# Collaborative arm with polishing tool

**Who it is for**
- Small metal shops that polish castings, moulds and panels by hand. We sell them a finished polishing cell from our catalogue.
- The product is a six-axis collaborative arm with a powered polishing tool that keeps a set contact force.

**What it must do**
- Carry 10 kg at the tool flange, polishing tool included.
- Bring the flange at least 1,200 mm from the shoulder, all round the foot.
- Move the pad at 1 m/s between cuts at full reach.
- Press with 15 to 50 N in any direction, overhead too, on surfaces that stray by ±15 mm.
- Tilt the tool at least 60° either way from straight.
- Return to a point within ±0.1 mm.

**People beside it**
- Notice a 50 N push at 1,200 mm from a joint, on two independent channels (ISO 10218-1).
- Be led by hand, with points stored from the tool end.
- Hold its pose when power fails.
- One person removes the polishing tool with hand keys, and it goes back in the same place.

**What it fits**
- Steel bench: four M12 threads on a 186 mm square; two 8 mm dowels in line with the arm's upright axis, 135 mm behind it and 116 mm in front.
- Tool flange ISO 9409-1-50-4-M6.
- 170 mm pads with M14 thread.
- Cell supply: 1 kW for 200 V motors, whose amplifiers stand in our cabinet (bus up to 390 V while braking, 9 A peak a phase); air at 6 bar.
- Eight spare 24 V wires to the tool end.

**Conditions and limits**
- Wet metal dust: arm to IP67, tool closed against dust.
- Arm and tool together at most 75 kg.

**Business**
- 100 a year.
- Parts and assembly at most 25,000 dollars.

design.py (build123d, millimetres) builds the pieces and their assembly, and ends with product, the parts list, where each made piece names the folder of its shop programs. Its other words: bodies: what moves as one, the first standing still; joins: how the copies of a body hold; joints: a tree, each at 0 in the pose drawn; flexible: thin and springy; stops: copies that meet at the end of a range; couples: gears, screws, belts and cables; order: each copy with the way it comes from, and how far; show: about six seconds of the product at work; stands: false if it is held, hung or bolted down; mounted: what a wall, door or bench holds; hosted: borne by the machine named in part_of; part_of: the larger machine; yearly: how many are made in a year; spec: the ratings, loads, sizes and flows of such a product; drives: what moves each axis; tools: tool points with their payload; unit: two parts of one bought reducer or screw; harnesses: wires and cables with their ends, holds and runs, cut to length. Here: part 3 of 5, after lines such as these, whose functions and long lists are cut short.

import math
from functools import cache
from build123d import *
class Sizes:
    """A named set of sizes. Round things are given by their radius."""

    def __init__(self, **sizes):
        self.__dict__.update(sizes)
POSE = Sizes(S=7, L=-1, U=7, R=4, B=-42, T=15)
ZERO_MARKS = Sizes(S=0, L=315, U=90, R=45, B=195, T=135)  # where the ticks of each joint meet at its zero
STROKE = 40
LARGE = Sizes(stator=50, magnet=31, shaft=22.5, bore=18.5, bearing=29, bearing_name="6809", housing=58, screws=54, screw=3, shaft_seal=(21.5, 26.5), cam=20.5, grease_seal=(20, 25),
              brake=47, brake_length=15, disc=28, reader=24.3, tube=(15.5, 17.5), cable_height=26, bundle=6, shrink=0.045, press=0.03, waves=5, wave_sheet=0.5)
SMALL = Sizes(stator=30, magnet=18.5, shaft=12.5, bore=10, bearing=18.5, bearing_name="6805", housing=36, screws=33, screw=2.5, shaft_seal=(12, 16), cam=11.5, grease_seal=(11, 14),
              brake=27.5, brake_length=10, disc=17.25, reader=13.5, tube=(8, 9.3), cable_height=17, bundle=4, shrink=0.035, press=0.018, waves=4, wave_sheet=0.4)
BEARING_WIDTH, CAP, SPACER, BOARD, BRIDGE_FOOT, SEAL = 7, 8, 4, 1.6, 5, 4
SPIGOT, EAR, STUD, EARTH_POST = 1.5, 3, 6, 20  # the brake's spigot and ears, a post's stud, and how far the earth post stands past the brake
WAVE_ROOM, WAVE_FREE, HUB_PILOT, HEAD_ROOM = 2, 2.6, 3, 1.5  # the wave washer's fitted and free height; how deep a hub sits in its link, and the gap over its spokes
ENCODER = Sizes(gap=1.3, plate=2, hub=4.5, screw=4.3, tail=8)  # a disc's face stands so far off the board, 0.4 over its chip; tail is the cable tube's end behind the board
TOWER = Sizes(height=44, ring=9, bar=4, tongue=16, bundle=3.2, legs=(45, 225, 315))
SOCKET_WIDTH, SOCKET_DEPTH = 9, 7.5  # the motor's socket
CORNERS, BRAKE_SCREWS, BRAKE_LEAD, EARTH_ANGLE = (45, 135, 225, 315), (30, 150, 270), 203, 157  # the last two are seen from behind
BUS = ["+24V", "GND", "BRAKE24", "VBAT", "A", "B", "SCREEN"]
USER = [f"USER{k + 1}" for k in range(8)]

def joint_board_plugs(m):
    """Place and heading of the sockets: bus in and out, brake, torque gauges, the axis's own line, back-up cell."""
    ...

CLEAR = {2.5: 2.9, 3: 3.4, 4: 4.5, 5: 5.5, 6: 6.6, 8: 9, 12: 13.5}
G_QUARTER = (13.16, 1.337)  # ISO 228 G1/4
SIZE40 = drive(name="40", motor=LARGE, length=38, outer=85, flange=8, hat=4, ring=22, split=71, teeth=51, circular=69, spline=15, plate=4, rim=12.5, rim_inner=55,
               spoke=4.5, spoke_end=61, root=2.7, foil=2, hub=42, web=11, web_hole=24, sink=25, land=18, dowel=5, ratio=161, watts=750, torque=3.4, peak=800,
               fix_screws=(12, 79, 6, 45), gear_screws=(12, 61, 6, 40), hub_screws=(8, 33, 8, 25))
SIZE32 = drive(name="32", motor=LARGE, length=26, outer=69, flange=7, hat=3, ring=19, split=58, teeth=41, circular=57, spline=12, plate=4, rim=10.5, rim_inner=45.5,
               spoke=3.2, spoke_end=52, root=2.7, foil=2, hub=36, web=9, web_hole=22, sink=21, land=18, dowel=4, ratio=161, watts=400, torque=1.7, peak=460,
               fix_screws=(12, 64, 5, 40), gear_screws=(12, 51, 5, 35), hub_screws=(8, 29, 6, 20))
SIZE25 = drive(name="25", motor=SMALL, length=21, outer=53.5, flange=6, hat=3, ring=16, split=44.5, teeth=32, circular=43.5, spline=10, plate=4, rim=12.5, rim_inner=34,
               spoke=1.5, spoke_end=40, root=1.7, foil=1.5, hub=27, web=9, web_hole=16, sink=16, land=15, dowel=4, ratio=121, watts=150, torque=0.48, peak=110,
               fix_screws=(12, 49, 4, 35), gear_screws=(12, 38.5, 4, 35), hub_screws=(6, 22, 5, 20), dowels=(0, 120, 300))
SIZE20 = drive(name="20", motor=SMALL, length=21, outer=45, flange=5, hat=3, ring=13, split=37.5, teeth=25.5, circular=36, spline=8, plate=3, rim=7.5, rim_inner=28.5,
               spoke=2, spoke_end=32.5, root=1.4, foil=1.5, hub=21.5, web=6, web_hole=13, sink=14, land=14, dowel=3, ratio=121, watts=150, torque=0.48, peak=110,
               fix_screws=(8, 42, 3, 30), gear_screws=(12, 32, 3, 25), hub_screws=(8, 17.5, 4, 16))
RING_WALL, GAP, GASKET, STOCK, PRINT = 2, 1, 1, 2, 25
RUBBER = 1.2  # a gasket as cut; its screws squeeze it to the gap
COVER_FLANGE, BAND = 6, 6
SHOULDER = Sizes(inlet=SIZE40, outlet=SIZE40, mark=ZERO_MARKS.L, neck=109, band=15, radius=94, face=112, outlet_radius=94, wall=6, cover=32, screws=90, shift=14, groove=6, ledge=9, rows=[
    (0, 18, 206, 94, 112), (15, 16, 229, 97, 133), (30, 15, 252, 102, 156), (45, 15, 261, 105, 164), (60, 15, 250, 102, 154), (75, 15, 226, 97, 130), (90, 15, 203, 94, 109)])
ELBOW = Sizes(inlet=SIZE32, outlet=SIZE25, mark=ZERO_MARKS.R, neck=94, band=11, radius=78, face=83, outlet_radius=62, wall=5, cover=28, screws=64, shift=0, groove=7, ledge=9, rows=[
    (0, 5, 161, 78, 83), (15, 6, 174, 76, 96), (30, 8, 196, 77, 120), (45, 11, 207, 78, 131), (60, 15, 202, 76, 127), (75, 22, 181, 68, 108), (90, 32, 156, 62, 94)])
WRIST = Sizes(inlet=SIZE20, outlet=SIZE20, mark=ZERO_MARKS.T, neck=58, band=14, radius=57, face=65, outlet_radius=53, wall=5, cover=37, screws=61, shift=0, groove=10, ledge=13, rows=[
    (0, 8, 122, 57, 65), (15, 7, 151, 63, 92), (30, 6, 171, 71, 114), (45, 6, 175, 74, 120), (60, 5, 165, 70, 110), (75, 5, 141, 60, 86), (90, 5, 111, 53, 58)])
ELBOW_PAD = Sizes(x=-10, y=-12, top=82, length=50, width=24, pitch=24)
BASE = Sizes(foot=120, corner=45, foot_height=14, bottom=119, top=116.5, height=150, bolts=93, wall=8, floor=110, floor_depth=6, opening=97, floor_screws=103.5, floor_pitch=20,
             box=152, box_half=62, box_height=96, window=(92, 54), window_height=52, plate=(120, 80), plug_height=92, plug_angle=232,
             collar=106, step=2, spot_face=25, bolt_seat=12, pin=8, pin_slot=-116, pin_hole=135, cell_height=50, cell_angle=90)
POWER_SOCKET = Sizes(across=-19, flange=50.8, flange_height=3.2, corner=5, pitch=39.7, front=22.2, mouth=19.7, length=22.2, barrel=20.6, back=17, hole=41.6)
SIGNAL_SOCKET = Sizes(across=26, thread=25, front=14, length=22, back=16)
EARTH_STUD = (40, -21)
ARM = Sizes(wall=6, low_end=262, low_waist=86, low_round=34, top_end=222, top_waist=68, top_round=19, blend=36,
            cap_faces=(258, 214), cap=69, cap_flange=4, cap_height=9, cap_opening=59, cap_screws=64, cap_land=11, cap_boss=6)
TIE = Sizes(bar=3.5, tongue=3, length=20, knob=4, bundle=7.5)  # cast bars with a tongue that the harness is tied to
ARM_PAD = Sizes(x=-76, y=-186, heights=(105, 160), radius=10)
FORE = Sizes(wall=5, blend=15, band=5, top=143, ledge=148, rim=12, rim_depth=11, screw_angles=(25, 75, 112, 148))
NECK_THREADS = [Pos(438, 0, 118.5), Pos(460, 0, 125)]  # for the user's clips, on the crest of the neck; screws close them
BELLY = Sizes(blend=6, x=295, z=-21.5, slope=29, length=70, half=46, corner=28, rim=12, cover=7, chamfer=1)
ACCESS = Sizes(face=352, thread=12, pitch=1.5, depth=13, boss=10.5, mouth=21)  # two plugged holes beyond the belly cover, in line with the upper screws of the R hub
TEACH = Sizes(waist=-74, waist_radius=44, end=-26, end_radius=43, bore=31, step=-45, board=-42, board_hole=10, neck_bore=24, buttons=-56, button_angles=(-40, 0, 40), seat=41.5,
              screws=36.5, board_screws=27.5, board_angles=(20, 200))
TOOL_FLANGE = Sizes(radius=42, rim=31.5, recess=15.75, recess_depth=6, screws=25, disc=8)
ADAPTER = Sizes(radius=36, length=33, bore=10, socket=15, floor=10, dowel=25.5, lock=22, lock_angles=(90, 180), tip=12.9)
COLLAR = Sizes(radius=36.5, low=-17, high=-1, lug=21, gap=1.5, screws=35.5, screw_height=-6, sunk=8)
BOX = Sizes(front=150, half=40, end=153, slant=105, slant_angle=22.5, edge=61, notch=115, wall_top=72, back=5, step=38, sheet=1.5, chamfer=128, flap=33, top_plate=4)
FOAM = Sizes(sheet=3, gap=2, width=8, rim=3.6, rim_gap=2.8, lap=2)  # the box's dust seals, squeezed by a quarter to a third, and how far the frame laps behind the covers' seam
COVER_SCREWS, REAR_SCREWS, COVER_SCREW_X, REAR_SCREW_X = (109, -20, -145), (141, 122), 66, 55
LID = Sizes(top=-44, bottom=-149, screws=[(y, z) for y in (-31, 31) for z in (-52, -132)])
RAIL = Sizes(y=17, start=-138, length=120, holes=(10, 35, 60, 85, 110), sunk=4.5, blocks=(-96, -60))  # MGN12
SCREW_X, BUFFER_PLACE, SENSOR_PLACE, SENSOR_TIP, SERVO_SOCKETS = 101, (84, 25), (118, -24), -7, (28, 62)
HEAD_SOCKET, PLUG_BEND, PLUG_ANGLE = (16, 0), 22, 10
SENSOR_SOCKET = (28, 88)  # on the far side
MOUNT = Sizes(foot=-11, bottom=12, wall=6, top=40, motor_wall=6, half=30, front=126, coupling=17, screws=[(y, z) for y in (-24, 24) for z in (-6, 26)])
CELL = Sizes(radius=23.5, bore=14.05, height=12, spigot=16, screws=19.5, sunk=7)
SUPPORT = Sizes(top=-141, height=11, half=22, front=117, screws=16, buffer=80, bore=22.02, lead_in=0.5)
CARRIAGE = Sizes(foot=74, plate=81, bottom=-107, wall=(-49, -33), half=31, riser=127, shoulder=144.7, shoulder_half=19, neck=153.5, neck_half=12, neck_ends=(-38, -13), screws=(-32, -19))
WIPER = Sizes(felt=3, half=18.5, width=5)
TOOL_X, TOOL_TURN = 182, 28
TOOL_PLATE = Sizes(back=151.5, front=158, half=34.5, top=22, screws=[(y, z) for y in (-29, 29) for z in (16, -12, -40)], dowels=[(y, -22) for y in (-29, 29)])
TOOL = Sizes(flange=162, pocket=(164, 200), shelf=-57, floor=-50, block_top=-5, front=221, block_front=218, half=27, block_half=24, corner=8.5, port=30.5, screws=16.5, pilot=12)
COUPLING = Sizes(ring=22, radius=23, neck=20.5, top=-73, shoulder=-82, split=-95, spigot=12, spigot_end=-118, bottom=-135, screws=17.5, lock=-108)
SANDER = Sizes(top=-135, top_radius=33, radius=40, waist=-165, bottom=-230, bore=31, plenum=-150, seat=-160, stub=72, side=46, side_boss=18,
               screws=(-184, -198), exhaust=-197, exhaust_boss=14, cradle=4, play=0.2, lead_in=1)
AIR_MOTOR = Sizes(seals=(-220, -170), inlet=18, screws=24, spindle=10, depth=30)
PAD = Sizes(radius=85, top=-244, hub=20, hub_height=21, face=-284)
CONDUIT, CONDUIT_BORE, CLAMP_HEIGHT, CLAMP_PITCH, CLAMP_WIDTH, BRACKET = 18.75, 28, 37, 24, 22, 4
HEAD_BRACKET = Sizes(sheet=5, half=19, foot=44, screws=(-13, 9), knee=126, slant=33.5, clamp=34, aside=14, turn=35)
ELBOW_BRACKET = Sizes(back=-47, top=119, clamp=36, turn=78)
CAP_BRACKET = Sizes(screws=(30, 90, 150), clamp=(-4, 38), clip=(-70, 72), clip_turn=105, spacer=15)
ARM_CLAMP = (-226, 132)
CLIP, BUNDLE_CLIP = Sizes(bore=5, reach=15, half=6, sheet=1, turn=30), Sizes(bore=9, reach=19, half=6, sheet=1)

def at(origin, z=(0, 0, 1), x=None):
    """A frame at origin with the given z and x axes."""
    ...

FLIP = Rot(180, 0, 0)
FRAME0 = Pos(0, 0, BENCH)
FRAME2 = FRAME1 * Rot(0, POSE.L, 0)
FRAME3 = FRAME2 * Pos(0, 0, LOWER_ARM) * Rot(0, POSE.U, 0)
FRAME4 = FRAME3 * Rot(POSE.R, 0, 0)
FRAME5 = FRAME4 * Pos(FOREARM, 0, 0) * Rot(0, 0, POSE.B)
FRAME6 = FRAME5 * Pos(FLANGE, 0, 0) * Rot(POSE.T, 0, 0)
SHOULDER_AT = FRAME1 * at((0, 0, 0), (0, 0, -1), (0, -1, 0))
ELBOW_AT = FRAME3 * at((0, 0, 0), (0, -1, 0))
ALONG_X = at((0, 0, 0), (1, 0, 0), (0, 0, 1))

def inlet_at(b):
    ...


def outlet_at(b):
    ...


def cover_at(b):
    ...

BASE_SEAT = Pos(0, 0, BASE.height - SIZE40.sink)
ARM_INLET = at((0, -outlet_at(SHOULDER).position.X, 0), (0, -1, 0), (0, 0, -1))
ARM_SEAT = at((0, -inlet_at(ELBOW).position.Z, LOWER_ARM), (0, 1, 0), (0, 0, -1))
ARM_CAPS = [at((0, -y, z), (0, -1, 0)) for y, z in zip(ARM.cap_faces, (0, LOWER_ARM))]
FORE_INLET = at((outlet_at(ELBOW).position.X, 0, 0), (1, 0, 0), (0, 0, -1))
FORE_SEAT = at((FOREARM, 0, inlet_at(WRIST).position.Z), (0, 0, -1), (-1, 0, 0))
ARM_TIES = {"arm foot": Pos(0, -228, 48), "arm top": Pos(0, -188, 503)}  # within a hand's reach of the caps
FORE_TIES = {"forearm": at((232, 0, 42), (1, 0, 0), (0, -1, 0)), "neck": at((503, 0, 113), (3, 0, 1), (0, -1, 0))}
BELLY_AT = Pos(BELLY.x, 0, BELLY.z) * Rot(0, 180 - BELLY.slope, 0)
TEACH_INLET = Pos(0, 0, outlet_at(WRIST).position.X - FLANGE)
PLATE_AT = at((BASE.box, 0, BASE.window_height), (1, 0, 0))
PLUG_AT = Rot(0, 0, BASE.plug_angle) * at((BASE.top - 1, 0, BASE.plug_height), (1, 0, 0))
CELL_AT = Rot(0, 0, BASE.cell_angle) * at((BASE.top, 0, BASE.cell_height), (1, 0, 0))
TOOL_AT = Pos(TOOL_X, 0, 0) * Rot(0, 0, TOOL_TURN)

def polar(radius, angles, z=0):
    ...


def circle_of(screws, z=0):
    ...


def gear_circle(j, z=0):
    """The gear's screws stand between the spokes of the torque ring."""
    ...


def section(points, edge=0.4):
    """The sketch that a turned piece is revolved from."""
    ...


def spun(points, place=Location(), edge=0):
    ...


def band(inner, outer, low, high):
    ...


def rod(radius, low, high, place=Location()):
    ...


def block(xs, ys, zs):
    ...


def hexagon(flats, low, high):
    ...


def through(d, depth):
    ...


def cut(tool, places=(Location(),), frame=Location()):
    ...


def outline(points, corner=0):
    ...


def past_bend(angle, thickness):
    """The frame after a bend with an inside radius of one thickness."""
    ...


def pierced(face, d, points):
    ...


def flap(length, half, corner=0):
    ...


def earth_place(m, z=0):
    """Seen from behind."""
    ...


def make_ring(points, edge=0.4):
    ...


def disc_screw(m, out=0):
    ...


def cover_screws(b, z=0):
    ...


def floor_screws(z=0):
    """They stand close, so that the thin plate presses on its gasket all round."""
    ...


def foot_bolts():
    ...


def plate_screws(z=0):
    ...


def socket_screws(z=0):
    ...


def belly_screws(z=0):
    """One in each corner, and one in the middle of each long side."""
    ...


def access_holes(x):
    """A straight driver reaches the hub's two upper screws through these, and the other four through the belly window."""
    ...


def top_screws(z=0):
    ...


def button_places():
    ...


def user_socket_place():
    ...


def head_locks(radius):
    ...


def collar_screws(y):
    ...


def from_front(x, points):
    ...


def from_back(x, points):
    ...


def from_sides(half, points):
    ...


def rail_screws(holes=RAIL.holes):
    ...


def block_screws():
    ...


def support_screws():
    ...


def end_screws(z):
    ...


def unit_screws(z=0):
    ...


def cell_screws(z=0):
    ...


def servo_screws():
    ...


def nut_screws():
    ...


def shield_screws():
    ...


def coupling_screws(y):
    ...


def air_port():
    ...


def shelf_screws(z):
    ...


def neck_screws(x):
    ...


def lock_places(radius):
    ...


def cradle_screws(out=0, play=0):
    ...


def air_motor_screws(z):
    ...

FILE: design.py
def make_muffler():
    thread = G_QUARTER[0] / 2
    with BuildPart() as part:
        revolve(section([(4.5, -8), (thread, -8), (thread, 0), (7.5, 0), (7.5, 4), (5, 14), (0, 14), (0, 12), (3.5, 12), (4.5, 4)]), Axis.Z)
        add(hexagon(16, 0, 4) - rod(4.5, 0, 4))
    return part.part


# ---------------------------------------------------------------- conduit holders


def clamp_holes(x, y=0, turn=0):
    return [(x + p.position.X, y + p.position.Y) for p in polar(CLAMP_PITCH / 2, (turn + 180, turn))]


def head_bracket_panels():
    """x runs up the back of the box, z toward the wrist."""
    h, width = HEAD_BRACKET, 2 * HEAD_BRACKET.half
    low, (x, y) = h.foot + 2 * h.sheet, h.screws
    foot = pierced(flap(14, h.half, 3), CLEAR[5], [(3 - x - 2 * h.sheet, way * y) for way in (-1, 1)]), []
    reach, wide = h.clamp + 18, h.half + h.aside
    leg = pierced(outline([(0, -h.half), (reach, -h.half), (reach, wide), (h.clamp - 14, wide), (8, h.half), (0, h.half)]), CLEAR[5], clamp_holes(h.clamp, h.aside, 90 + h.turn)), []
    slant = flap(h.slant, h.half), [(h.slant, 0, 0, width, 45, leg)]
    return Face.make_rect(h.knee - low, width).moved(Pos((low + h.knee) / 2, 0)), [(low, 0, 180, width, 90, foot), (h.knee, 0, 0, width, 45, slant)]


def elbow_bracket_panels():
    """x runs up from the elbow, z toward the wrist."""
    start = ELBOW_BRACKET.back + 2 * BRACKET
    screws = clamp_holes(ELBOW_PAD.x - start)
    foot = pierced(flap(ELBOW_PAD.x + 23 - start, 18), CLEAR[5], screws), []
    leg = pierced(pierced(flap(ELBOW_BRACKET.clamp + 22 - start, 18), CLEAR[5], clamp_holes(ELBOW_BRACKET.clamp - start, turn=ELBOW_BRACKET.turn)), 7, screws), []
    low, high = ELBOW_PAD.top + 2 * BRACKET, ELBOW_BRACKET.top - 2 * BRACKET
    return Face.make_rect(high - low, 36).moved(Pos((low + high) / 2, 0)), [(low, 0, 180, 36, 90, foot), (high, 0, 0, 36, 90, leg)]


def cap_bracket_face():
    """It stands on spacers over three of the upper cap's screws."""
    holes = [p.position for p in polar(ARM.cap_screws, CAP_BRACKET.screws)]
    face = outline([(-64, 22), (64, 22), (64, 38), (8, 72), (-50, 82), (-80, 82), (-80, 60)], 4)
    return pierced(pierced(face, CLEAR[4], [*holes, CAP_BRACKET.clip]), CLEAR[5], clamp_holes(*CAP_BRACKET.clamp))


def arm_bracket_face():
    low, high = ARM_PAD.heights
    face = outline([(-252, low - 25), (-160, low - 32), (-160, high + 16), (-252, high + 16)], 5)
    return pierced(pierced(face, CLEAR[6], [(ARM_PAD.y, z) for z in ARM_PAD.heights]), CLEAR[5], clamp_holes(*ARM_CLAMP))

def make_conduit_clamp():
    """The conduit runs along its y."""
    eye, lug = Pos(0, 0, CLAMP_HEIGHT), CONDUIT + 13
    bore = eye * Rot(-90, 0, 0)
    with BuildPart() as part:
        add(block((-18, 18), (-9, 9), (0, 20)))
        add(spun(band(0, CONDUIT + 8, -CLAMP_WIDTH / 2, CLAMP_WIDTH / 2), bore, 2))
        add(block((-7, 7), (-7, 7), (0, lug)).moved(eye))
        add(block((-lug, lug), (-7, 7), (-6, 6)).moved(eye))
        cut(rod(CONDUIT, -20, 20, bore))
        cut(through(5, 10), [Pos(*p) * FLIP for p in clamp_holes(0)])
    return part.part


def make_end_sleeve():
    return make_ring(band(CONDUIT, CONDUIT + 2, CLAMP_WIDTH / 2, CLAMP_WIDTH / 2 + 18), 0.8)


def clip_eye(c):
    return at((c.reach, 0, c.bore + 1.5 * c.sheet), (0, -1, 0))


def make_clip(c):
    with BuildPart() as part:
        add(block((-c.half, c.reach), (-c.half, c.half), (0, c.sheet)))
        add(rod(c.bore + c.sheet, -c.half, c.half, clip_eye(c)))
        cut(rod(c.bore, -c.half, c.half, clip_eye(c)))
        cut(through(CLEAR[4], c.sheet), [Pos(0, 0, c.sheet)])
    return part.part


# ---------------------------------------------------------------- where every copy stands, in the order of assembly

PLACES, BODIES, JOINS, ORDER, DRIVES = {}, {"base": []}, [], [], {}
SQUEEZED, RING_TERMINAL = Pos(0, 0, (GASKET - RUBBER) / 2), 0.8
TUBE_TRAVEL = 160  # clears the longest cable tube


def put(piece, place, body):
    PLACES.setdefault(piece, []).append(place)
    name = f"{piece}-{len(PLACES[piece])}"
    BODIES.setdefault(body, []).append(name)
    return name


def point(frame, *local):
    return [round(v, 3) for v in (frame * Pos(*local)).position]


def way(frame, *local):
    return [round(v, 6) for v in ((frame * Pos(*local)).position - frame.position).normalized()]


def move(frame, *local):
    return [round(v, 3) for v in (frame * Pos(*local)).position - frame.position]


def step(names, frame=None, travel=0, toward=(0, 0, 1)):
    """These copies go in from the side that toward points to, in that frame."""
    names = [names] if isinstance(names, str) else names
    return {"put": names, "from": way(frame, *toward), "travel": travel} if frame else {"put": names}


def back(names, frame, travel):
    return step(names, frame, travel, (0, 0, -1))


def group(name, steps):
    return {"group": name, "steps": steps}


def screws(d, length, frame, places, body, kind="Cap", extra=0, aside=None):
    """Screws that all point the same way, as one step; aside is the way by which they reach their axes."""
    names = [put(f"{kind} screw M{d}x{length}", frame * p, body) for p in places]
    if aside:
        return {"put": names, "path": [[round(v * (length + extra + 1), 3) for v in way(frame * places[0], 0, 0, 1)], aside]}
    return step(names, frame * places[0], length + extra + 1)


def join(a, b, how):
    JOINS.append([a, b, how])


def bearing(size, place, fixed, turning, shaft):
    """The inner ring is pressed on its shaft; the outer ring slides in its bore."""
    rings = [put(f"Bearing {size} outer ring", place, fixed), put(f"Bearing {size} inner ring", place, turning)]
    join(rings[1], shaft, "press")
    return rings


def fit_drive(axis, j, seat, out, host, child, tower=False):
    """A drive is built on the bench and goes into its seat in the link before the joint; out is the same frame, turned with the link after it."""
    m, n, rotor, size = j.motor, j.name, f"{axis} rotor", "large" if j.motor is LARGE else "small"
    housing, stator = put(f"Motor housing {n}", seat, host), put(f"Stator {j.watts} W", seat, host)
    shaft, magnets = put(f"Rotor shaft {n}", seat, rotor), put(f"Magnet ring {j.watts} W", seat, rotor)
    pin = put("Dowel 3x6", seat * Pos(j.fix_screws[1], 0, j.flange + j.hat - 6.5), host)
    seal = put(f"Shaft seal {size}", seat * Pos(0, 0, BEARING_WIDTH + WAVE_ROOM + SEAL + 0.5) * FLIP, host)
    washer = put(f"Wave washer {size}", seat * Pos(0, 0, BEARING_WIDTH), host)
    cap_back, rear_at = seat * Pos(0, 0, -j.length - CAP), seat * Pos(0, 0, j.board_top) * FLIP
    front = bearing(m.bearing_name, seat, host, rotor, shaft)
    rear = bearing(m.bearing_name, cap_back * Pos(0, 0, SPIGOT), host, rotor, shaft)
    brake = [put(f"Brake {size}", cap_back, host), put(f"Brake hub {size}", cap_back, rotor)]
    gear = [put(f"Flexspline {n}", seat, host), put(f"Roller bearing outer {n}", seat, host), put(f"Roller bearing inner {n}", out, child),
            put(f"Circular spline {n}", out, child), put(f"Wave generator {n}", seat, rotor)]
    flange, tube = put(f"Output flange {n}", out * Pos(0, 0, j.spline_top), child), put(f"Cable tube {n}", out, child)
    grease_seal = put(f"Grease seal {size}", out * Pos(0, 0, j.spline_top - 1.5), child)
    ring, gauge = put(f"Torque ring {n}", out * Pos(0, 0, j.torque_base), child), put(f"Gauge bridge {n}", out * Pos(0, 0, j.torque_base), child)
    dowels = [put(f"Dowel {j.dowel}x12", out * p, child) for p in polar(j.hub_screws[1], j.dowels, j.hub_top - 7)]
    disc_at = rear_at * Pos(0, 0, ENCODER.gap)
    encoder, disc = put(f"Rotor disc {size}", rear_at * Pos(0, 0, -BOARD - ENCODER.gap) * FLIP, rotor), put(f"Output disc {size}", disc_at, child)
    posts = [put(f"Board post {size}", cap_back * FLIP * p, host) for p in polar(m.screws, CORNERS)]
    earth, earth_at = put(f"Earth post {size}", cap_back * FLIP * earth_place(m) * Rot(0, 0, 30), host), cap_back * FLIP * earth_place(m, m.brake_length + EARTH_POST)
    board, bridge = put(f"Joint board {size}", rear_at * Pos(0, 0, -BOARD), host), put("Cable tower" if tower else f"Cable bridge {size}", rear_at, host)
    feet = TOWER.legs if tower else (45, 315)
    # The cable tube is pressed into the bare flange, on a hollow anvil under its hub; the grease seal follows over the tube's tail.
    ORDER.extend([group(f"{axis} shaft", [step(shaft), back(magnets, seat, 80), step(front, seat, 60)]),
                  group(f"{axis} flange", [step(flange), step(tube, seat, TUBE_TRAVEL), back(grease_seal, seat, TUBE_TRAVEL)]),
                  group(f"{axis} sensor", [step(ring), step([gauge, *dowels], seat, 20)])])
    # The rear bearing, the brake hub and the gear are pressed on against the rotor's other end, which is still bare, so that no bearing takes the force.
    ORDER.append(group(f"{axis} drive", [
        step(housing), step(pin, seat, 10), back(put(f"O-ring {size}", seat * Pos(0, 0, -2.5), host), seat, 35), back(stator, seat, 35), back(seal, seat, 50), back(washer, seat, 50),
        back(f"@{axis} shaft", seat, 90), back(put(f"Rear cap {size}", seat * Pos(0, 0, -j.length), host), seat, 45), back(rear, seat, 35), back(brake, seat, 35),
        screws(m.screw, 16, cap_back, [p * FLIP for p in polar(m.screws, BRAKE_SCREWS, -EAR)], host),
        step(gear, seat, 70), step(f"@{axis} flange", seat, TUBE_TRAVEL), step(f"@{axis} sensor", seat, 35),
        screws(*j.gear_screws[2:], out, gear_circle(j, j.torque_base + j.rim - j.sunk), child, extra=10),
        back(encoder, seat, 10), back(earth, seat, 30), back(posts, seat, 25), back(board, seat, 15),
        screws(m.screw, 6, rear_at, polar(m.screws, [a for a in CORNERS if a not in feet]), host), back(disc, seat, 10), screws(3, 4, disc_at, [disc_screw(m, -0.5)], child, "Set"),
        back(bridge, seat, 15), screws(m.screw, 12, rear_at, polar(m.screws, feet, BRIDGE_FOOT), host),
        screws(3, 6, earth_at, [Pos(0, 0, RING_TERMINAL)], host)]))
    # Anaerobic flange sealant goes round every screw hole on the faces that the two bolt circles clamp: seat, housing, flexspline and outer ring; inner ring,
    # circular spline and output flange. It keeps water out of the screw holes and the grease in the gear
    ORDER.extend([step(f"@{axis} drive", seat, 130), screws(*j.fix_screws[2:], seat, circle_of(j.fix_screws, j.outer_top), host)])
    # The stator is shrunk into the warm housing with retaining compound
    for a, b, how in ((stator, housing, "press"), (magnets, shaft, "glue"), (encoder, shaft, "glue"), (gauge, ring, "glue"), (seal, housing, "press"), (grease_seal, flange, "press"),
                      (pin, housing, "press"), (brake[1], shaft, "press"), (gear[4], shaft, "press"), (tube, flange, "press"), *[(dowel, ring, "press") for dowel in dowels]):
        join(a, b, how)
    DRIVES[axis] = Sizes(j=j, seat=seat, out=out, rear=rear_at, host=host, child=child, stator=stator, magnets=magnets, gear=gear, board=board, bridge=bridge, brake=brake[0], gauge=gauge,
                         earth=earth, earth_at=earth_at, tower=tower)


def fit_link(axis, link, rings=(), **way_in):
    """The next link goes over the drive with its seal and joint rings, and is bolted from inside."""
    d = DRIVES[axis]
    j, face = d.j, d.j.sink + GAP
    seal = put(f"Joint seal {j.name}", d.out * Pos(0, 0, j.outer_top - 1.5 - SEAL), d.child)
    join(seal, link, "press")
    steps = [step(link), back(seal, d.out, 15)]
    mark = getattr(ZERO_MARKS, axis) + getattr(POSE, axis) * (-1 if axis in "LB" else 1)
    for piece, start in rings:
        ring = put(piece, d.seat * Pos(0, 0, face + start) * Rot(0, 0, mark), d.child)
        join(ring, link, "glue")
        steps.append(back(ring, d.out, 20))
    ORDER.extend([group(d.child, steps), step(f"@{d.child}", d.out, 70), screws(*j.hub_screws[2:], d.out, circle_of(j.hub_screws, j.web_top), d.child, "Washer", **way_in)])
    d.last_screw = ORDER[-1]["put"][-1]


def fit_cover(cover, gasket, frame, body, travel=40):
    ORDER.extend([step(put(gasket, frame * SQUEEZED, body), frame, travel), step(put(cover[0], frame * cover[1], body), frame, travel)])


def fit_clamp(name, bracket, place, body, kind="Conduit clamp", sheet=BRACKET):
    """A conduit clamp is screwed to its bracket first; an end clamp has a sleeve for the conduit's end."""
    clamp, eye = put(kind, place, body), place * Pos(0, 0, CLAMP_HEIGHT)
    sleeve = [put("Conduit end sleeve", eye * Rot(-90, 0, 0), body)] if kind == "Conduit end clamp" else []
    ORDER.append(group(name, [step(bracket), step([clamp, *sleeve], place, 10), screws(5, 12, place, [Pos(*p, -sheet) * FLIP for p in clamp_holes(0)], body)]))
    return clamp, eye


HERE, AXIAL = Location(), FRAME6 * ALONG_X

# The arm, from the base out
ORDER.append(step(put("Base", FRAME0, "base")))
fit_drive("S", SIZE40, FRAME0 * BASE_SEAT, SHOULDER_AT * inlet_at(SHOULDER), "base", "shoulder")
fit_link("S", put("Shoulder housing", SHOULDER_AT, "shoulder"), [("Large joint ring", 0)])
fit_drive("L", SIZE40, SHOULDER_AT * outlet_at(SHOULDER), FRAME2 * ARM_INLET, "shoulder", "lower arm")
fit_link("L", put("Lower arm", FRAME2, "lower arm"), [("Large joint ring", 0)])

# The connector plate
PANEL = FRAME0 * PLATE_AT * Pos(0, 0, GASKET + 3)
POWER_AT, SIGNAL_AT = PANEL * Pos(POWER_SOCKET.across, 0, GASKET), PANEL * Pos(SIGNAL_SOCKET.across, 0)
panel = [step(put("Connector plate", PANEL * Pos(0, 0, -3), "base")), step(put("Signal socket", SIGNAL_AT, "base"), PANEL, 25),
         back(put("Nut M25", SIGNAL_AT * Pos(0, 0, -3) * Rot(0, 0, 30) * FLIP, "base"), PANEL, 20)]
# A gasket seals the power socket's flange, and a bonded seal each of its screws; their nuts go on with thread locker.
panel += [step(put("Socket gasket", POWER_AT * Pos(0, 0, -GASKET) * SQUEEZED, "base"), PANEL, 25), step(put("Power socket", POWER_AT, "base"), PANEL, 45),
          step([put("Bonded seal", POWER_AT * p, "base") for p in socket_screws(POWER_SOCKET.flange_height)], PANEL, 25),
          screws(4, 14, POWER_AT, socket_screws(POWER_SOCKET.flange_height + 1), "base", "Cover", 22),
          back([put("Nut M4", POWER_AT * p * FLIP, "base") for p in socket_screws(-GASKET - 3)], PANEL, 20)]
panel += [step(put("Bonded seal", PANEL * Pos(*EARTH_STUD), "base"), PANEL, 5), screws(4, 12, PANEL, [Pos(*EARTH_STUD, 1)], "base", "Button")]
EARTH = BODIES["base"][-1]
panel += [back(put("Nut M4", PANEL * Pos(*EARTH_STUD, z) * FLIP, "base"), PANEL, 12) for z in (-3, -7)]
ORDER += [step(put("Connector gasket", FRAME0 * PLATE_AT * SQUEEZED, "base"), PLATE_AT, 10), group("panel", panel), step("@panel", PANEL, 30), screws(4, 12, PANEL, plate_screws(), "base", "Button")]
ORDER += [step(put("Breather", FRAME0 * PLUG_AT, "base"), PLUG_AT, 12), step(put("Cell holder", FRAME0 * CELL_AT, "base"), CELL_AT, 36)]

# The arm, from the elbow on
fit_drive("U", SIZE32, FRAME2 * ARM_SEAT, ELBOW_AT * inlet_at(ELBOW), "lower arm", "elbow")
fit_link("U", put("Elbow housing", ELBOW_AT, "elbow"), [("Elbow joint ring", 0)])
fit_drive("R", SIZE25, ELBOW_AT * outlet_at(ELBOW), FRAME4 * FORE_INLET, "elbow", "forearm")
fit_link("R", put("Forearm", FRAME4, "forearm"), [("Forearm joint ring", 0)], extra=240)
ORDER.append(screws(12, 10, FRAME4, access_holes(ACCESS.face), "forearm", "Plug", 30))
fit_drive("B", SIZE20, FRAME4 * FORE_SEAT, FRAME5 * inlet_at(WRIST), "forearm", "wrist")
fit_link("B", put("Wrist housing", FRAME5, "wrist"), [("Wrist joint ring", BAND), ("Wrist band", 0)])
fit_drive("T", SIZE20, FRAME5 * outlet_at(WRIST), AXIAL * TEACH_INLET, "wrist", "flange", tower=True)
fit_link("T", put("Teach ring", AXIAL, "flange"))
ORDER += [step(put("Teach button", AXIAL * p, "flange"), AXIAL * p, 25) for p in button_places()]
ORDER += [step(put("User socket", AXIAL * user_socket_place(), "flange"), AXIAL * user_socket_place(), 25),
          step(put("Tie ring", AXIAL, "flange"), AXIAL, 25), step(put("Button board", AXIAL * Pos(0, 0, TEACH.board), "flange"), AXIAL, 20),
          screws(2.5, 10, AXIAL, polar(TEACH.board_screws, TEACH.board_angles, TEACH.board + BOARD), "flange", extra=12)]

# Covers close over the harness
FLOOR_AT = FRAME0 * Pos(0, 0, BASE.floor_depth) * FLIP
fit_cover(("Floor plate", Pos(0, 0, GASKET)), "Floor gasket", FLOOR_AT, "base", 10)
ORDER.append(screws(4, 10, FLOOR_AT, floor_screws(GASKET + 2), "base", "Button"))
for name, b, frame in (("Shoulder", SHOULDER, SHOULDER_AT), ("Elbow", ELBOW, ELBOW_AT), ("Wrist", WRIST, FRAME5)):
    fit_cover((f"{name} cover", HERE), f"{name} gasket", frame * cover_at(b), name.lower())
    ORDER.append(screws(4, 14, frame * cover_at(b), cover_screws(b, GASKET + COVER_FLANGE), name.lower(), "Cover", 20))
for cap_at, free in zip(ARM_CAPS, (range(30, 360, 60), (210, 270, 330))):
    fit_cover(("Arm cap", Pos(0, 0, GASKET)), "Cap gasket", FRAME2 * cap_at, "lower arm")
    ORDER.append(screws(4, 12, FRAME2 * cap_at, polar(ARM.cap_screws, free, GASKET + ARM.cap_flange), "lower arm", "Button"))
fit_cover(("Belly cover", Pos(0, 0, GASKET)), "Belly gasket", FRAME4 * BELLY_AT, "forearm")
ORDER.append(screws(4, 10, FRAME4 * BELLY_AT, belly_screws(GASKET + BELLY.cover - 3), "forearm", "Cover", 3))
fit_cover(("Forearm cover", Pos(0, 0, -FORE.top)), "Forearm gasket", FRAME4 * Pos(0, 0, FORE.top), "forearm")
ORDER.append(screws(4, 10, FRAME4, top_screws(GASKET + 3), "forearm", "Cover", 10))
ORDER.append(screws(4, 8, FRAME4, NECK_THREADS, "forearm", "Button"))
ORDER += [group("flange ring", [step(put("Tool flange", AXIAL, "flange")), back(put("O-ring 59.5", AXIAL * Pos(0, 0, TEACH.end - 2.5), "flange"), AXIAL, 5)]), step("@flange ring", AXIAL, 20),
          screws(4, 10, AXIAL, polar(TEACH.screws, range(0, 360, 60), TEACH.end + 4), "flange", extra=4)]

# The adapter stays on the flange
OUT, UP, DOWN = (1, 0, 0), (0, 0, 1), (0, 0, -1)
for name, side in (("Far collar half", 1), ("Near collar half", -1)):
    half = put(name, AXIAL, "flange")
    join(half, "Tool flange-1", "clamp")
    ORDER.append(step(half, AXIAL, 35, (0, side, 0)))
adapter = put("Adapter", AXIAL, "flange")
pins = [put("Dowel 6x12", AXIAL * place, "flange") for place in (Pos(TOOL_FLANGE.screws, 0, -6), Pos(ADAPTER.dowel, 0, ADAPTER.length - 6))]
for pin in pins:
    join(pin, adapter, "press")
ORDER += [screws(4, 25, AXIAL, collar_screws(COLLAR.sunk - COLLAR.lug), "flange", extra=COLLAR.sunk),
          group("adapter", [step(adapter), back(pins[0], AXIAL, 10), step(pins[1], AXIAL, 10)]), step("@adapter", AXIAL, 10),
          screws(6, 20, AXIAL, polar(TOOL_FLANGE.screws, CORNERS, 11), "flange", extra=22)]

# The head is built and tried on the bench: first its frame and slide
frame, head_pin = put("Head frame", FRAME6, "flange"), put("Head pin", AXIAL, "flange")
head = [step(frame), step(head_pin, AXIAL, 55), step(put("Frame lid", FRAME6 * at((ADAPTER.length - 3, 0, 0), OUT), "flange"), FRAME6, 10, (-1, 0, 0)),
        screws(4, 10, FRAME6, from_back(ADAPTER.length - 3, LID.screws), "flange")]
for side in (1, -1):
    blocks = [put("Rail block", FRAME6 * Pos(BOX.edge, side * RAIL.y, z), "slide") for z in RAIL.blocks]
    head.append(step([put("Rail", FRAME6 * Pos(BOX.edge, side * RAIL.y, RAIL.start), "flange"), *blocks], FRAME6, 20, OUT))
for holes, shifts in ((RAIL.holes[:2], (1, 1)), (RAIL.holes[2:3], (-1, 1)), (RAIL.holes[3:], (-1, -1))):
    head.append({**screws(3, 10, FRAME6, from_front(BOX.edge + 8 - RAIL.sunk, rail_screws(holes)), "flange", extra=9),
                 "aside": {f"Rail block-{k + 1}": move(FRAME6, 0, 0, shift * STROKE / 2) for k, shift in enumerate(2 * shifts)}})
head += [step(put("Carriage", FRAME6, "slide"), FRAME6, 10, OUT), screws(3, 10, FRAME6, from_front(CARRIAGE.plate, block_screws()), "slide")]
SCREW_AT = FRAME6 * Pos(SCREW_X, 0, 0)
CELL_FOOT, COUPLING_AT = SCREW_AT * Pos(0, 0, MOUNT.bottom - CELL.height), SCREW_AT * Pos(0, 0, MOUNT.coupling)
ball_screw = [put("Ball screw", SCREW_AT, "slide screw"), put("Ball nut", SCREW_AT * Pos(0, 0, CARRIAGE.wall[0]), "slide")]
# The tail bearing is pressed onto the bare screw, whose other end stands on the anvil; its outer ring later slides into the support.
ORDER.append(group("ball screw", [step(ball_screw), back(bearing("608", SCREW_AT * Pos(0, 0, SUPPORT.top - BEARING_WIDTH), "flange", "slide screw", ball_screw[0]), FRAME6, 10)]))
head += [back("@ball screw", FRAME6, 90), screws(4, 16, FRAME6, [p * Pos(0, 0, CARRIAGE.wall[0] - 8) * FLIP for p in nut_screws()], "slide", extra=20)]
thrust = [put("Thrust bearing housing", CELL_FOOT, "flange"), put("Thrust bearing sleeve", CELL_FOOT, "slide screw")]
shaft_coupling = put("Shaft coupling", COUPLING_AT, "slide screw")
servo = [put("Slide servo", SCREW_AT * Pos(0, 0, MOUNT.top), "flange"), put("Slide servo shaft", SCREW_AT * Pos(0, 0, MOUNT.top), "slide screw")]
ORDER += [group("mount", [step(put("Servo mount", FRAME6, "flange")), back(put("Load cell", CELL_FOOT, "flange"), FRAME6, 30),
                          screws(3, 10, CELL_FOOT, [p * FLIP for p in cell_screws(CELL.sunk)], "flange", extra=CELL.sunk),
                          back(thrust, FRAME6, 20), screws(3, 12, CELL_FOOT, [p * FLIP for p in unit_screws(-7)], "flange")]),
          group("support", [step(put("Screw support", FRAME6, "flange")), step(put("Lower buffer", FRAME6 * Pos(SUPPORT.buffer, 0, SUPPORT.top), "flange"), FRAME6, 10)])]
head += [step("@mount", FRAME6, 45), screws(5, 16, FRAME6, from_front(BOX.edge + 8, MOUNT.screws), "flange"),
         back(put("Upper buffer", FRAME6 * Pos(*BUFFER_PLACE, MOUNT.bottom) * FLIP, "flange"), FRAME6, 8),
         step(shaft_coupling, FRAME6, 30), step(servo, FRAME6, 20), screws(2.5, 8, COUPLING_AT, coupling_screws(-3), "slide screw", extra=25),
         screws(4, 10, FRAME6, [p * Pos(0, 0, MOUNT.top + 5) for p in servo_screws()], "flange"),
         back(put("Home sensor", FRAME6 * Pos(*SENSOR_PLACE, SENSOR_TIP), "flange"), FRAME6, 12), back(put("Nut M5", FRAME6 * Pos(*SENSOR_PLACE, MOUNT.bottom) * FLIP, "flange"), FRAME6, 21),
         back("@support", FRAME6, 35), screws(4, 30, FRAME6, from_front(BOX.edge + 23, support_screws()), "flange", extra=33),
         step(put("Dust shield", FRAME6 * at((CARRIAGE.shoulder, 0, 0), OUT), "slide"), FRAME6, 10, OUT), screws(3, 6, FRAME6, from_front(CARRIAGE.shoulder + 1, shield_screws()), "slide", "Button")]
# The bearing unit's own lock nut draws its sleeve against the screw's shoulder
for a, b, how in ((head_pin, frame, "press"), (thrust[1], ball_screw[0], "press"), (shaft_coupling, ball_screw[0], "clamp"), (shaft_coupling, servo[1], "clamp")):
    join(a, b, how)

# The head's covers
REAR_AT = FRAME6 * at((BOX.back, 0, 0), OUT, UP)
SOCKET_AT = REAR_AT * Pos(BOX.chamfer, 0) * past_bend(45, BOX.sheet) * Pos(*HEAD_SOCKET) * FLIP
SENSOR_SOCKET_AT = FRAME6 * from_sides(BOX.half, [SENSOR_SOCKET])[1]
rear = [step(put("Rear cover", REAR_AT, "flange"))]
for name, place in (("Head socket", SOCKET_AT), ("Sensor socket", SENSOR_SOCKET_AT)):
    rear += [step(put(name, place, "flange"), place, 20), back(put("Nut M16", place * Pos(0, 0, -BOX.sheet) * FLIP, "flange"), place, 14)]
cover, wiper = put("Head cover", FRAME6 * at((BOX.front, 0, 0), (-1, 0, 0), UP), "flange"), put("Wiper", FRAME6 * at((BOX.front - BOX.sheet - WIPER.felt, 0, 0), OUT), "flange")
TOP_AT = FRAME6 * Pos(0, 0, BOX.end - BOX.top_plate)
top_plate, top_seal = put("Top plate", TOP_AT, "flange"), put("Top seal", TOP_AT, "flange")
bottom_plate, bottom_seal = put("Bottom plate", FRAME6 * Pos(0, 0, -BOX.end - 6), "flange"), put("Bottom seal", FRAME6 * Pos(0, 0, -BOX.end), "flange")
step_seal = put("Step seal", FRAME6 * Pos(0, 0, BOX.step - FOAM.gap), "flange")
for seal, seat in ((wiper, cover), (top_seal, top_plate), (bottom_seal, bottom_plate), (step_seal, frame)):
    join(seal, seat, "glue")
ORDER += [group("rear cover", rear), group("front cover", [step(cover), step(wiper, FRAME6, 95, (-1, 0, 0))]),
          group("top", [step(top_plate), step(top_seal, FRAME6, 10)]), group("bottom", [step(bottom_plate), step(bottom_seal, FRAME6, 10)])]
head += [step(step_seal, FRAME6, 10, (-1, 0, 1)), step("@rear cover", FRAME6, 120),
         *[screws(4, 8, FRAME6, from_sides(BOX.half, [(REAR_SCREW_X, z) for z in REAR_SCREWS])[k::2], "flange", "Button") for k in (0, 1)],
         step("@front cover", FRAME6, 95, OUT)]
sides = from_sides(BOX.half, [(COVER_SCREW_X, z) for z in COVER_SCREWS])
CLIP_AT = FRAME6 * sides[1] * Rot(0, 0, 90 - CLIP.turn)
head += [screws(4, 8, FRAME6, sides[::2], "flange", "Button"), step(put("Cable clip", CLIP_AT, "flange"), CLIP_AT, 10),
         screws(4, 8, FRAME6, [sides[1] * Pos(0, 0, CLIP.sheet), *sides[3::2]], "flange", "Button"),
         step("@top", FRAME6, 10), screws(4, 10, FRAME6, end_screws(BOX.end), "flange", "Button"),
         back("@bottom", FRAME6, 10), screws(4, 12, FRAME6, [p * FLIP for p in end_screws(-BOX.end - 6)], "flange", "Button")]

# Tool bracket and coupling; then the head goes on the adapter as one
STACK, SANDER_AT = FRAME6 * Pos(TOOL_X, 0, 0), FRAME6 * TOOL_AT
ELBOW_FITTING_AT = FRAME6 * at((air_port().X, -TOOL.block_half, TOOL.block_top - 11), (0, -1, 0))
coupling_head, pin = put("Coupling head", STACK, "slide"), put("Dowel 4x12", SANDER_AT * Pos(COUPLING.screws, 0, COUPLING.split - 5), "slide")
join(pin, coupling_head, "press")
ORDER.append(group("tool bracket", [
    step(put("Tool bracket", FRAME6, "slide")), back(put("Straight fitting", SANDER_AT * Pos(TOOL.port, 0, TOOL.shelf) * Rot(0, 0, 30) * FLIP, "slide"), STACK, 10),
    back(coupling_head, STACK, 10), screws(4, 16, STACK, shelf_screws(TOOL.floor), "slide", extra=45), back(pin, STACK, 30)]))
tool_plate, pins = put("Tool plate", FRAME6, "slide"), [put("Dowel 4x12", FRAME6 * p, "slide") for p in from_front(TOOL_PLATE.back + 0.5, TOOL_PLATE.dowels)]
for pin in pins:
    join(pin, tool_plate, "press")
ORDER.append(group("tool plate", [step(tool_plate), step(pins, FRAME6, 10, OUT)]))
head += [step("@tool plate", FRAME6, 10, OUT), screws(5, 16, FRAME6, neck_screws(TOOL_PLATE.front), "slide"),
         step("@tool bracket", FRAME6, 10, OUT), screws(4, 10, FRAME6, from_front(TOOL.flange, TOOL_PLATE.screws), "slide"),
         step(put("Elbow fitting", ELBOW_FITTING_AT, "slide"), ELBOW_FITTING_AT, 10)]
ORDER += [group("head", head), step("@head", FRAME6, 30, OUT), *[screws(8, 20, AXIAL, [p], "flange", "Cone", 4) for p in head_locks(ADAPTER.tip + 20)],
          step([put("Head plug nut", SOCKET_AT, "flange"), put("Head plug", SOCKET_AT, "flange")], SOCKET_AT, 12)]

# The sander
air_motor = [put("Air motor", SANDER_AT, "slide"), put("Air motor spindle", SANDER_AT, "spindle")]
fitting = put("Straight fitting", SANDER_AT * Pos(TOOL.port, 0, SANDER.top) * Rot(0, 0, 30), "slide")
MUFFLER_AT = SANDER_AT * at((-SANDER.radius - 3, 0, SANDER.exhaust), (-1, 0, 0))
pad, abrasive = [put("Backing pad", SANDER_AT, "spindle"), put("Pad hub", SANDER_AT, "spindle")], put("Abrasive disc", SANDER_AT * Pos(0, 0, PAD.face), "spindle")

o_rings = [put("O-ring 59.5", SANDER_AT * Pos(0, 0, z), "slide") for z in AIR_MOTOR.seals]
join(abrasive, pad[0], "glue")
ORDER += [group("air motor", [step(air_motor), back(o_rings[0], SANDER_AT, 50), step(o_rings[1], SANDER_AT, 15)]), group("sander", [
    step(put("Sander housing", SANDER_AT, "slide")), back("@air motor", SANDER_AT, 75), back(put("Cradle", SANDER_AT * Pos(0, 0, SANDER.bottom - SANDER.cradle), "slide"), SANDER_AT, 65),
    screws(4, 10, SANDER_AT, air_motor_screws(SANDER.bottom - SANDER.cradle), "slide"),
    *[screws(5, 12, SANDER_AT, cradle_screws(SANDER.cradle, SANDER.play)[k:k + 2], "slide") for k in (0, 2, 4)], step(put("Muffler", MUFFLER_AT, "slide"), MUFFLER_AT, 10),
    step(fitting, SANDER_AT, 10), step(put("Coupling socket", SANDER_AT, "slide"), SANDER_AT, 20), screws(4, 25, SANDER_AT, polar(COUPLING.screws, CORNERS, COUPLING.bottom + 18), "slide", extra=22)]),
    back("@sander", SANDER_AT, 30), *[screws(6, 10, SANDER_AT, [p], "slide", "Set") for p in lock_places(COUPLING.spigot - 1.02 + 10)], back(pad, SANDER_AT, 25), back(abrasive, SANDER_AT, 10)]

# The conduit's holders
CLAMPS = {}
holder = FRAME2 * at((ARM_PAD.x - BRACKET, 0, 0), OUT)
CLAMPS["arm"] = fit_clamp("arm holder", put("Arm bracket", holder, "lower arm"), FRAME2 * at((ARM_PAD.x - BRACKET, *ARM_CLAMP), (-1, 0, 0)), "lower arm")
ORDER += [back("@arm holder", holder, 20), screws(6, 14, FRAME2, from_back(ARM_PAD.x - BRACKET, [(ARM_PAD.y, z) for z in ARM_PAD.heights]), "lower arm")]
holder = FRAME2 * ARM_CAPS[1] * Pos(0, 0, GASKET + ARM.cap_flange + CAP_BRACKET.spacer)
ORDER.append(step([put("Bracket spacer", holder * p, "lower arm") for p in polar(ARM.cap_screws, CAP_BRACKET.screws, -CAP_BRACKET.spacer)], holder, 10))
CLAMPS["cap"] = fit_clamp("cap holder", put("Cap bracket", holder, "lower arm"), holder * Pos(*CAP_BRACKET.clamp, BRACKET), "lower arm")
ORDER += [step("@cap holder", holder, 20), screws(4, 30, holder, polar(ARM.cap_screws, CAP_BRACKET.screws, BRACKET), "lower arm")]
BUNDLE_CLIP_AT = holder * Pos(*CAP_BRACKET.clip, BRACKET) * Rot(0, 0, CAP_BRACKET.clip_turn)
ORDER += [step(put("Bundle clip", BUNDLE_CLIP_AT, "lower arm"), holder, 10), screws(4, 10, BUNDLE_CLIP_AT, [Pos(0, 0, BUNDLE_CLIP.sheet)], "lower arm", "Button"),
          back(put("Nut M4", BUNDLE_CLIP_AT * Pos(0, 0, -BRACKET) * FLIP, "lower arm"), holder, 7)]
holder = FRAME3 * at((ELBOW_BRACKET.back, ELBOW_PAD.y, 0), OUT, UP)
CLAMPS["elbow"] = fit_clamp("elbow holder", put("Elbow bracket", holder, "elbow"), FRAME3 * Pos(ELBOW_BRACKET.clamp, ELBOW_PAD.y, ELBOW_BRACKET.top) * Rot(0, 0, 180 - ELBOW_BRACKET.turn),
                            "elbow", "Conduit end clamp")
ORDER += [step("@elbow holder", FRAME3, 20), screws(5, 10, FRAME3, [Pos(*p, ELBOW_PAD.top + BRACKET) for p in clamp_holes(ELBOW_PAD.x, ELBOW_PAD.y)], "elbow")]
holder = FRAME6 * at((3, 0, 0), (-1, 0, 0), UP)
leg = holder * Pos(HEAD_BRACKET.knee, 0) * past_bend(45, HEAD_BRACKET.sheet) * Pos(HEAD_BRACKET.slant, 0) * past_bend(45, HEAD_BRACKET.sheet)
CLAMPS["head"] = fit_clamp("head holder", put("Head bracket", holder, "flange"), leg * Pos(HEAD_BRACKET.clamp, HEAD_BRACKET.aside) * FLIP * Rot(0, 0, 90 - HEAD_BRACKET.turn), "flange",
                           "Conduit end clamp", sheet=HEAD_BRACKET.sheet)
ORDER += [step("@head holder", FRAME6, 90, (0, -1, 0)),
          screws(5, 12, FRAME6, [Pos(HEAD_BRACKET.screws[0], side * HEAD_BRACKET.screws[1], HEAD_BRACKET.foot + HEAD_BRACKET.sheet) for side in (-1, 1)], "flange", aside=move(FRAME6, 0, -80, 0))]
ORDER += [screws(12, 30, FRAME0, [p], "base", "Washer", aside=[p.position.X, p.position.Y, 0]) for p in foot_bolts()]

# ---------------------------------------------------------------- wiring but for the conduit

# The cabinet is left out; it holds the amplifiers, the fuses of every supply and the stop circuit, which cuts them and BRAKE24, so that every brake closes.
#   200 V, three phases for each motor: its amplifier, through the power socket; 4.9 A on S and L, 3.1 A on U, 1.1 A on R, B and T.
#     The amplifiers switch a bus of up to 390 V DC, with peaks of 9 A on S and L; the socket bears 700 V DC and 13 A.
#   Earth: a wire from the power socket to a post on each drive, whose housing is bolted to the bare seat in its link, and one to the connector plate.
#   +24V, 0.4 A: through the signal socket, from board to board. Each board has two channels with their own regulator, encoder, controller and line.
#     Channel A: a screened RS-485 pair of its own to the cabinet, 4 Mbit/s, polled at 16 kHz, for the rotor's angle and turns, and the first torque bridge of the joint before.
#     Channel B: one screened RS-485 bus for all, 1 Mbit/s, polled at 1 kHz, for the angle behind the gear, the second torque bridge, the brake and the teach buttons.
#     The cabinet compares the two channels' angles, speeds and torques, and stops the arm if they differ.
#   VBAT, 3.6 V, 0.1 mA: the cell in the base keeps the turn counters running without power.
#   BRAKE24, 1.5 A: beside the bus; a transistor on each joint board opens its brake.
#   Eight user wires, 24 V 0.5 A: from the signal socket to the button board, which hands them on to the leads of the socket in the teach ring.
#   Head: its own controller feeds the slide's servo (200 V, 0.9 A) and brake through the head socket, and reads its encoder, the home sensor and the load cell
#   through the sensor socket; its valve feeds the sander with air at 6 bar, and vents it at a stop.
# A harness is tied on both sides of each joint, with that joint in the middle of its range, so that it twists 180 degrees each way. The screened pairs bear 1,060 degrees
# a metre; the shortest free length, in T, is 185 mm and lies all along the axis, which asks 970 of them.
PHASES = {750: ("AWG18", 4.9), 400: ("AWG20", 3.1), 150: ("AWG24", 1.1)}
MOTOR_CORES = (("U", "red"), ("V", "white"), ("W", "black"), ("PE", "green-yellow"))
BUS_CORES = (("red", 0.4), ("black", 1.9), ("orange", 1.5), ("violet", 0.01))
GAUGE_COLOURS = ("red", "green", "black", "orange", "white", "blue")
WIRE = "PTFE flex 600 V"  # every wire that lies beside a phase is insulated for it
NODES = [*DRIVES, "flange"]
# Where the arm's three harnesses plug together, and the plugs for power and for signals.
PARTINGS = {"U": (FRAME2 * at((0, -205, 125)), "lower arm", "Micro-Fit 2x8", "DF11 2x15"), "B": (FRAME4 * at((320, 0, 42), (3, 0, 1.4), (0, 1, 0)), "forearm", "Micro-Fit 2x4", "DF11 2x12")}
# Cut lengths between ends and holds.
LENGTHS = {
    "power socket to S": 150, "signal socket to S": 150, "power socket to earth": 85, "S to L": 245, "L to arm foot": 300, "arm foot to power on": 60, "arm foot to signal on": 70,
    "power elbow to elbow fork": 50, "signal elbow to elbow fork": 55, "elbow fork to arm top": 350, "arm top to U": 65, "U to R": 225, "R to forearm": 270,
    "forearm to power on": 80, "forearm to signal on": 75, "power wrist to wrist fork": 60, "signal wrist to wrist fork": 63, "wrist fork to neck": 149, "neck to B": 82,
    "B to T": 230, "T to ring": 185, "ring to user": 45, "ring to flange in": 52, "ring to flange line": 50, "user socket to board": 75,
    **{f"{axis} to {axis} {plug}": lengths[(d.j.motor is SMALL) + d.tower] for axis, d in DRIVES.items()
       for plug, lengths in {"motor": (110, 65, 65), "earth": (80, 40, 48), "in": (90, 52, 70), "out": (120, 80, 90), "line": (80, 88, 70)}.items()},
    **{f"{axis} brake to board": 52 for axis in DRIVES}, **{f"button {k} to board": 65 for k in (1, 2, 3)}, "cell to board": 70,
    "S gauge to board": 170, "U gauge to board": 125, "B gauge to board": 95, "T gauge to board": 75,
    "L gauge to L tie 1": 135, "L tie 1 to L tie 2": 475, "L tie 2 to board": 150, "R gauge to R tie 1": 130, "R tie 1 to R tie 2": 298, "R tie 2 to board": 135,
    "socket to servo": 140, "sensors to fork": 34, "sensors to encoder": 60, "fork to home": 105, "fork to load cell": 105, "bracket to sander": 48,
    "cell to arm": 47, "arm to cap": 535, "cap to loop": 112, "loop to elbow": 550, "elbow to head": 1080, "head to plug": 51, "head to side": 192, "side to air": 218,
    "head to sensor plug": 185,
}


def end(on, by, frame, place, out, **more):
    return {"on": on, "by": by, "at": point(frame, *place), "out": way(frame, *out), **more}


def hold(frame, place, along, **how):
    return {**how, "at": point(frame, *place), "along": way(frame, *along)}


def run(start, finish, *legs, **more):
    """Each leg is a frame and the points in it along which the fitter leads the wires."""
    via = [start, LENGTHS[f"{start} to {finish}"], *[point(frame, *p) for frame, *points in legs for p in points], finish]
    return {"via": via, **more} if more else via


def through_joint(d):
    """From the bridge behind a drive, down its tube and out at the web."""
    return (d.rear, (0 if d.tower else 2, 0, d.j.motor.cable_height - 6), (0, 0, 0)), (d.out, (0, 0, 0), (0, 0, d.j.web_top))


def arch(d, x, y):
    """From the bridge, or down through the tower's ring, to a socket on the board."""
    height = d.j.motor.cable_height
    if d.tower:
        return d.rear, (0.15 * x, 0.15 * y, TOWER.height - 4), (0.9 * x, 0.9 * y, height + 6)
    return d.rear, (0.35 * x + 3, 0.45 * y, height + 6), (0.9 * x, 0.9 * y, height + 3)


def tie(name, side=1):
    """On one side of the tongue of a cast bar."""
    link, place = ("Lower arm-1", FRAME2 * ARM_TIES[name]) if name in ARM_TIES else ("Forearm-1", FRAME4 * FORE_TIES[name])
    return hold(place, (0, TIE.bundle if side > 0 else -TIE.tongue - 2, TIE.length / 2 + 2), UP, tie=link)


def pair(net, start, first, finish, last):
    """A screened pair, from three pins in a row to three others; A and B take the place of the star in the net's name."""
    cores = [[name, str(first + k), str(last + k), colour, amps]
             for k, (name, colour, amps) in enumerate(((net.replace("*", "A"), "yellow", 0.02), (net.replace("*", "B"), "blue", 0.02), ("SCREEN", "screen", 0)))]
    return {"kind": "2x0.08 spiral screened twisted pair ETFE torsion robot cable 600 V", "d": 1.7, "from": start, "to": finish, "cores": cores}


def parting(axis, name, toward, harness, mate, **more):
    """One half of the two plug pairs before an axis."""
    frame, body, *plugs = PARTINGS[axis]
    return {f"{kind} {name}": {"by": plug, "body": body, "at": point(frame, 0, y, 0), "out": way(frame, 0, 0, toward), "row": way(frame, *OUT), "mates": f"{harness}.{kind} {mate}", **more}
            for kind, plug, y in zip(("power", "signal"), plugs, (-7, 7))}


def arm_harness(name, nodes, after, source, ends, holds, runs):
    """One part of the arm's wiring: it serves these nodes, and hands the wires of the others on. The wires lie loose, to bear the twist in the joints."""
    served, power, signal = NODES[NODES.index(nodes[0]):], f"power {source}", f"signal {source}"
    wires, cables, line = [], [], len(BUS) + 1
    for axis in [node for node in nodes if node in DRIVES]:
        d = DRIVES[axis]
        m = d.j.motor
        socket, plugs, post = SOCKET_DEPTH / 2 - m.housing + 0.15, joint_board_plugs(m), earth_place(m).position
        reach, height = m.screws * math.sqrt(0.5), m.cable_height
        round_bridge = d.rear, (reach + 9, -6, height + 1), (reach + 9, 6 - reach, height + 7), (reach - 2, -reach - 4, height + 10), (7, plugs["J2"][1], height + 6)
        to_earth = d.rear, (0.1 * post.X, -2, height), (0.45 * post.X, 0.1 * post.Y, (height + 14) / 2)
        holds[axis] = hold(d.rear, (reach - 6, 0, height), OUT, tie=d.bridge)
        if d.tower:
            height = TOWER.height + TOWER.tongue - 6
            round_bridge = d.rear, (0, -3, height + 9), (0, -13, height + 14), (0, -23, height + 4), (0, plugs["J2"][1], height / 2)
            to_earth = d.rear, (0.1 * post.X, 0.1 * post.Y, TOWER.height - 4), (0.3 * post.X, 0.2 * post.Y, TOWER.height / 2)
            holds[axis] = hold(d.rear, (0, 0, height), UP, tie=d.bridge)
        ends[f"{axis} motor"] = end(d.stator, "Micro-Fit 2x2", d.rear, (socket, 0, 1), UP, row=way(d.rear, 0, 1, 0))
        ends[f"{axis} earth"] = end(d.earth, "ring M3", d.earth_at, (0, 0, 0), (-3, 1, 0), row=way(d.rear, *UP))
        runs += [run(axis, f"{axis} motor", arch(d, socket, 0)), run(axis, f"{axis} earth", to_earth)]
        for plug, ref, keyed in (("in", "J1", "white housing"), ("out", "J2", "black housing"), ("line", "J5", "three poles")):
            ends[f"{axis} {plug}"] = {"board": d.board, "ref": ref, "keyed": keyed}
            runs.append(run(axis, f"{axis} {plug}", round_bridge if plug == "out" else arch(d, *plugs[ref][:2])))
    for k, node in enumerate(served):
        on = k - len(nodes)
        cables.append(pair(f"{node}_LINE_*" + ">LINE_*" * (on < 0), signal, line + 3 * k, *((f"{node} line", 1) if on < 0 else ("signal on", line + 3 * on))))
        for n, (net, colour) in enumerate(MOTOR_CORES * (node in DRIVES)):
            size, amps = PHASES[DRIVES[node].j.watts]
            pin = f"power on.{4 * on + n + 1}" if on >= 0 else f"{node} earth.1" if net == "PE" else f"{node} motor.{n + 1}"
            wires.append([net if net == "PE" else f"{node}_{net}", f"{power}.{4 * k + n + 1}", pin, f"{size} {colour} {WIRE}", amps * (net != "PE")])
    handed = len(served) - len(nodes)
    for k, net in enumerate(USER):
        wires.append([net, f"{signal}.{line + 3 * len(served) + k}", f"signal on.{line + 3 * handed + k}" if handed else f"user.{k + 1}", f"AWG26 grey {WIRE}", 0.5])
    for start, finish in zip([signal, *[f"{node} out" for node in nodes]], [f"{node} in" for node in nodes] + ["signal on"] * bool(handed)):
        wires += [[net, f"{start}.{n + 1}", f"{finish}.{n + 1}", f"AWG24 {colour} {WIRE}", amps] for n, (net, (colour, amps)) in enumerate(zip(BUS, BUS_CORES)) if (net, finish) != ("VBAT", "S in")]
        cables.append(pair("*", start, 5, finish, 5))
    return {"name": name, "after": after, "ends": ends, "holds": holds, "runs": runs, "wires": wires, "cables": cables}
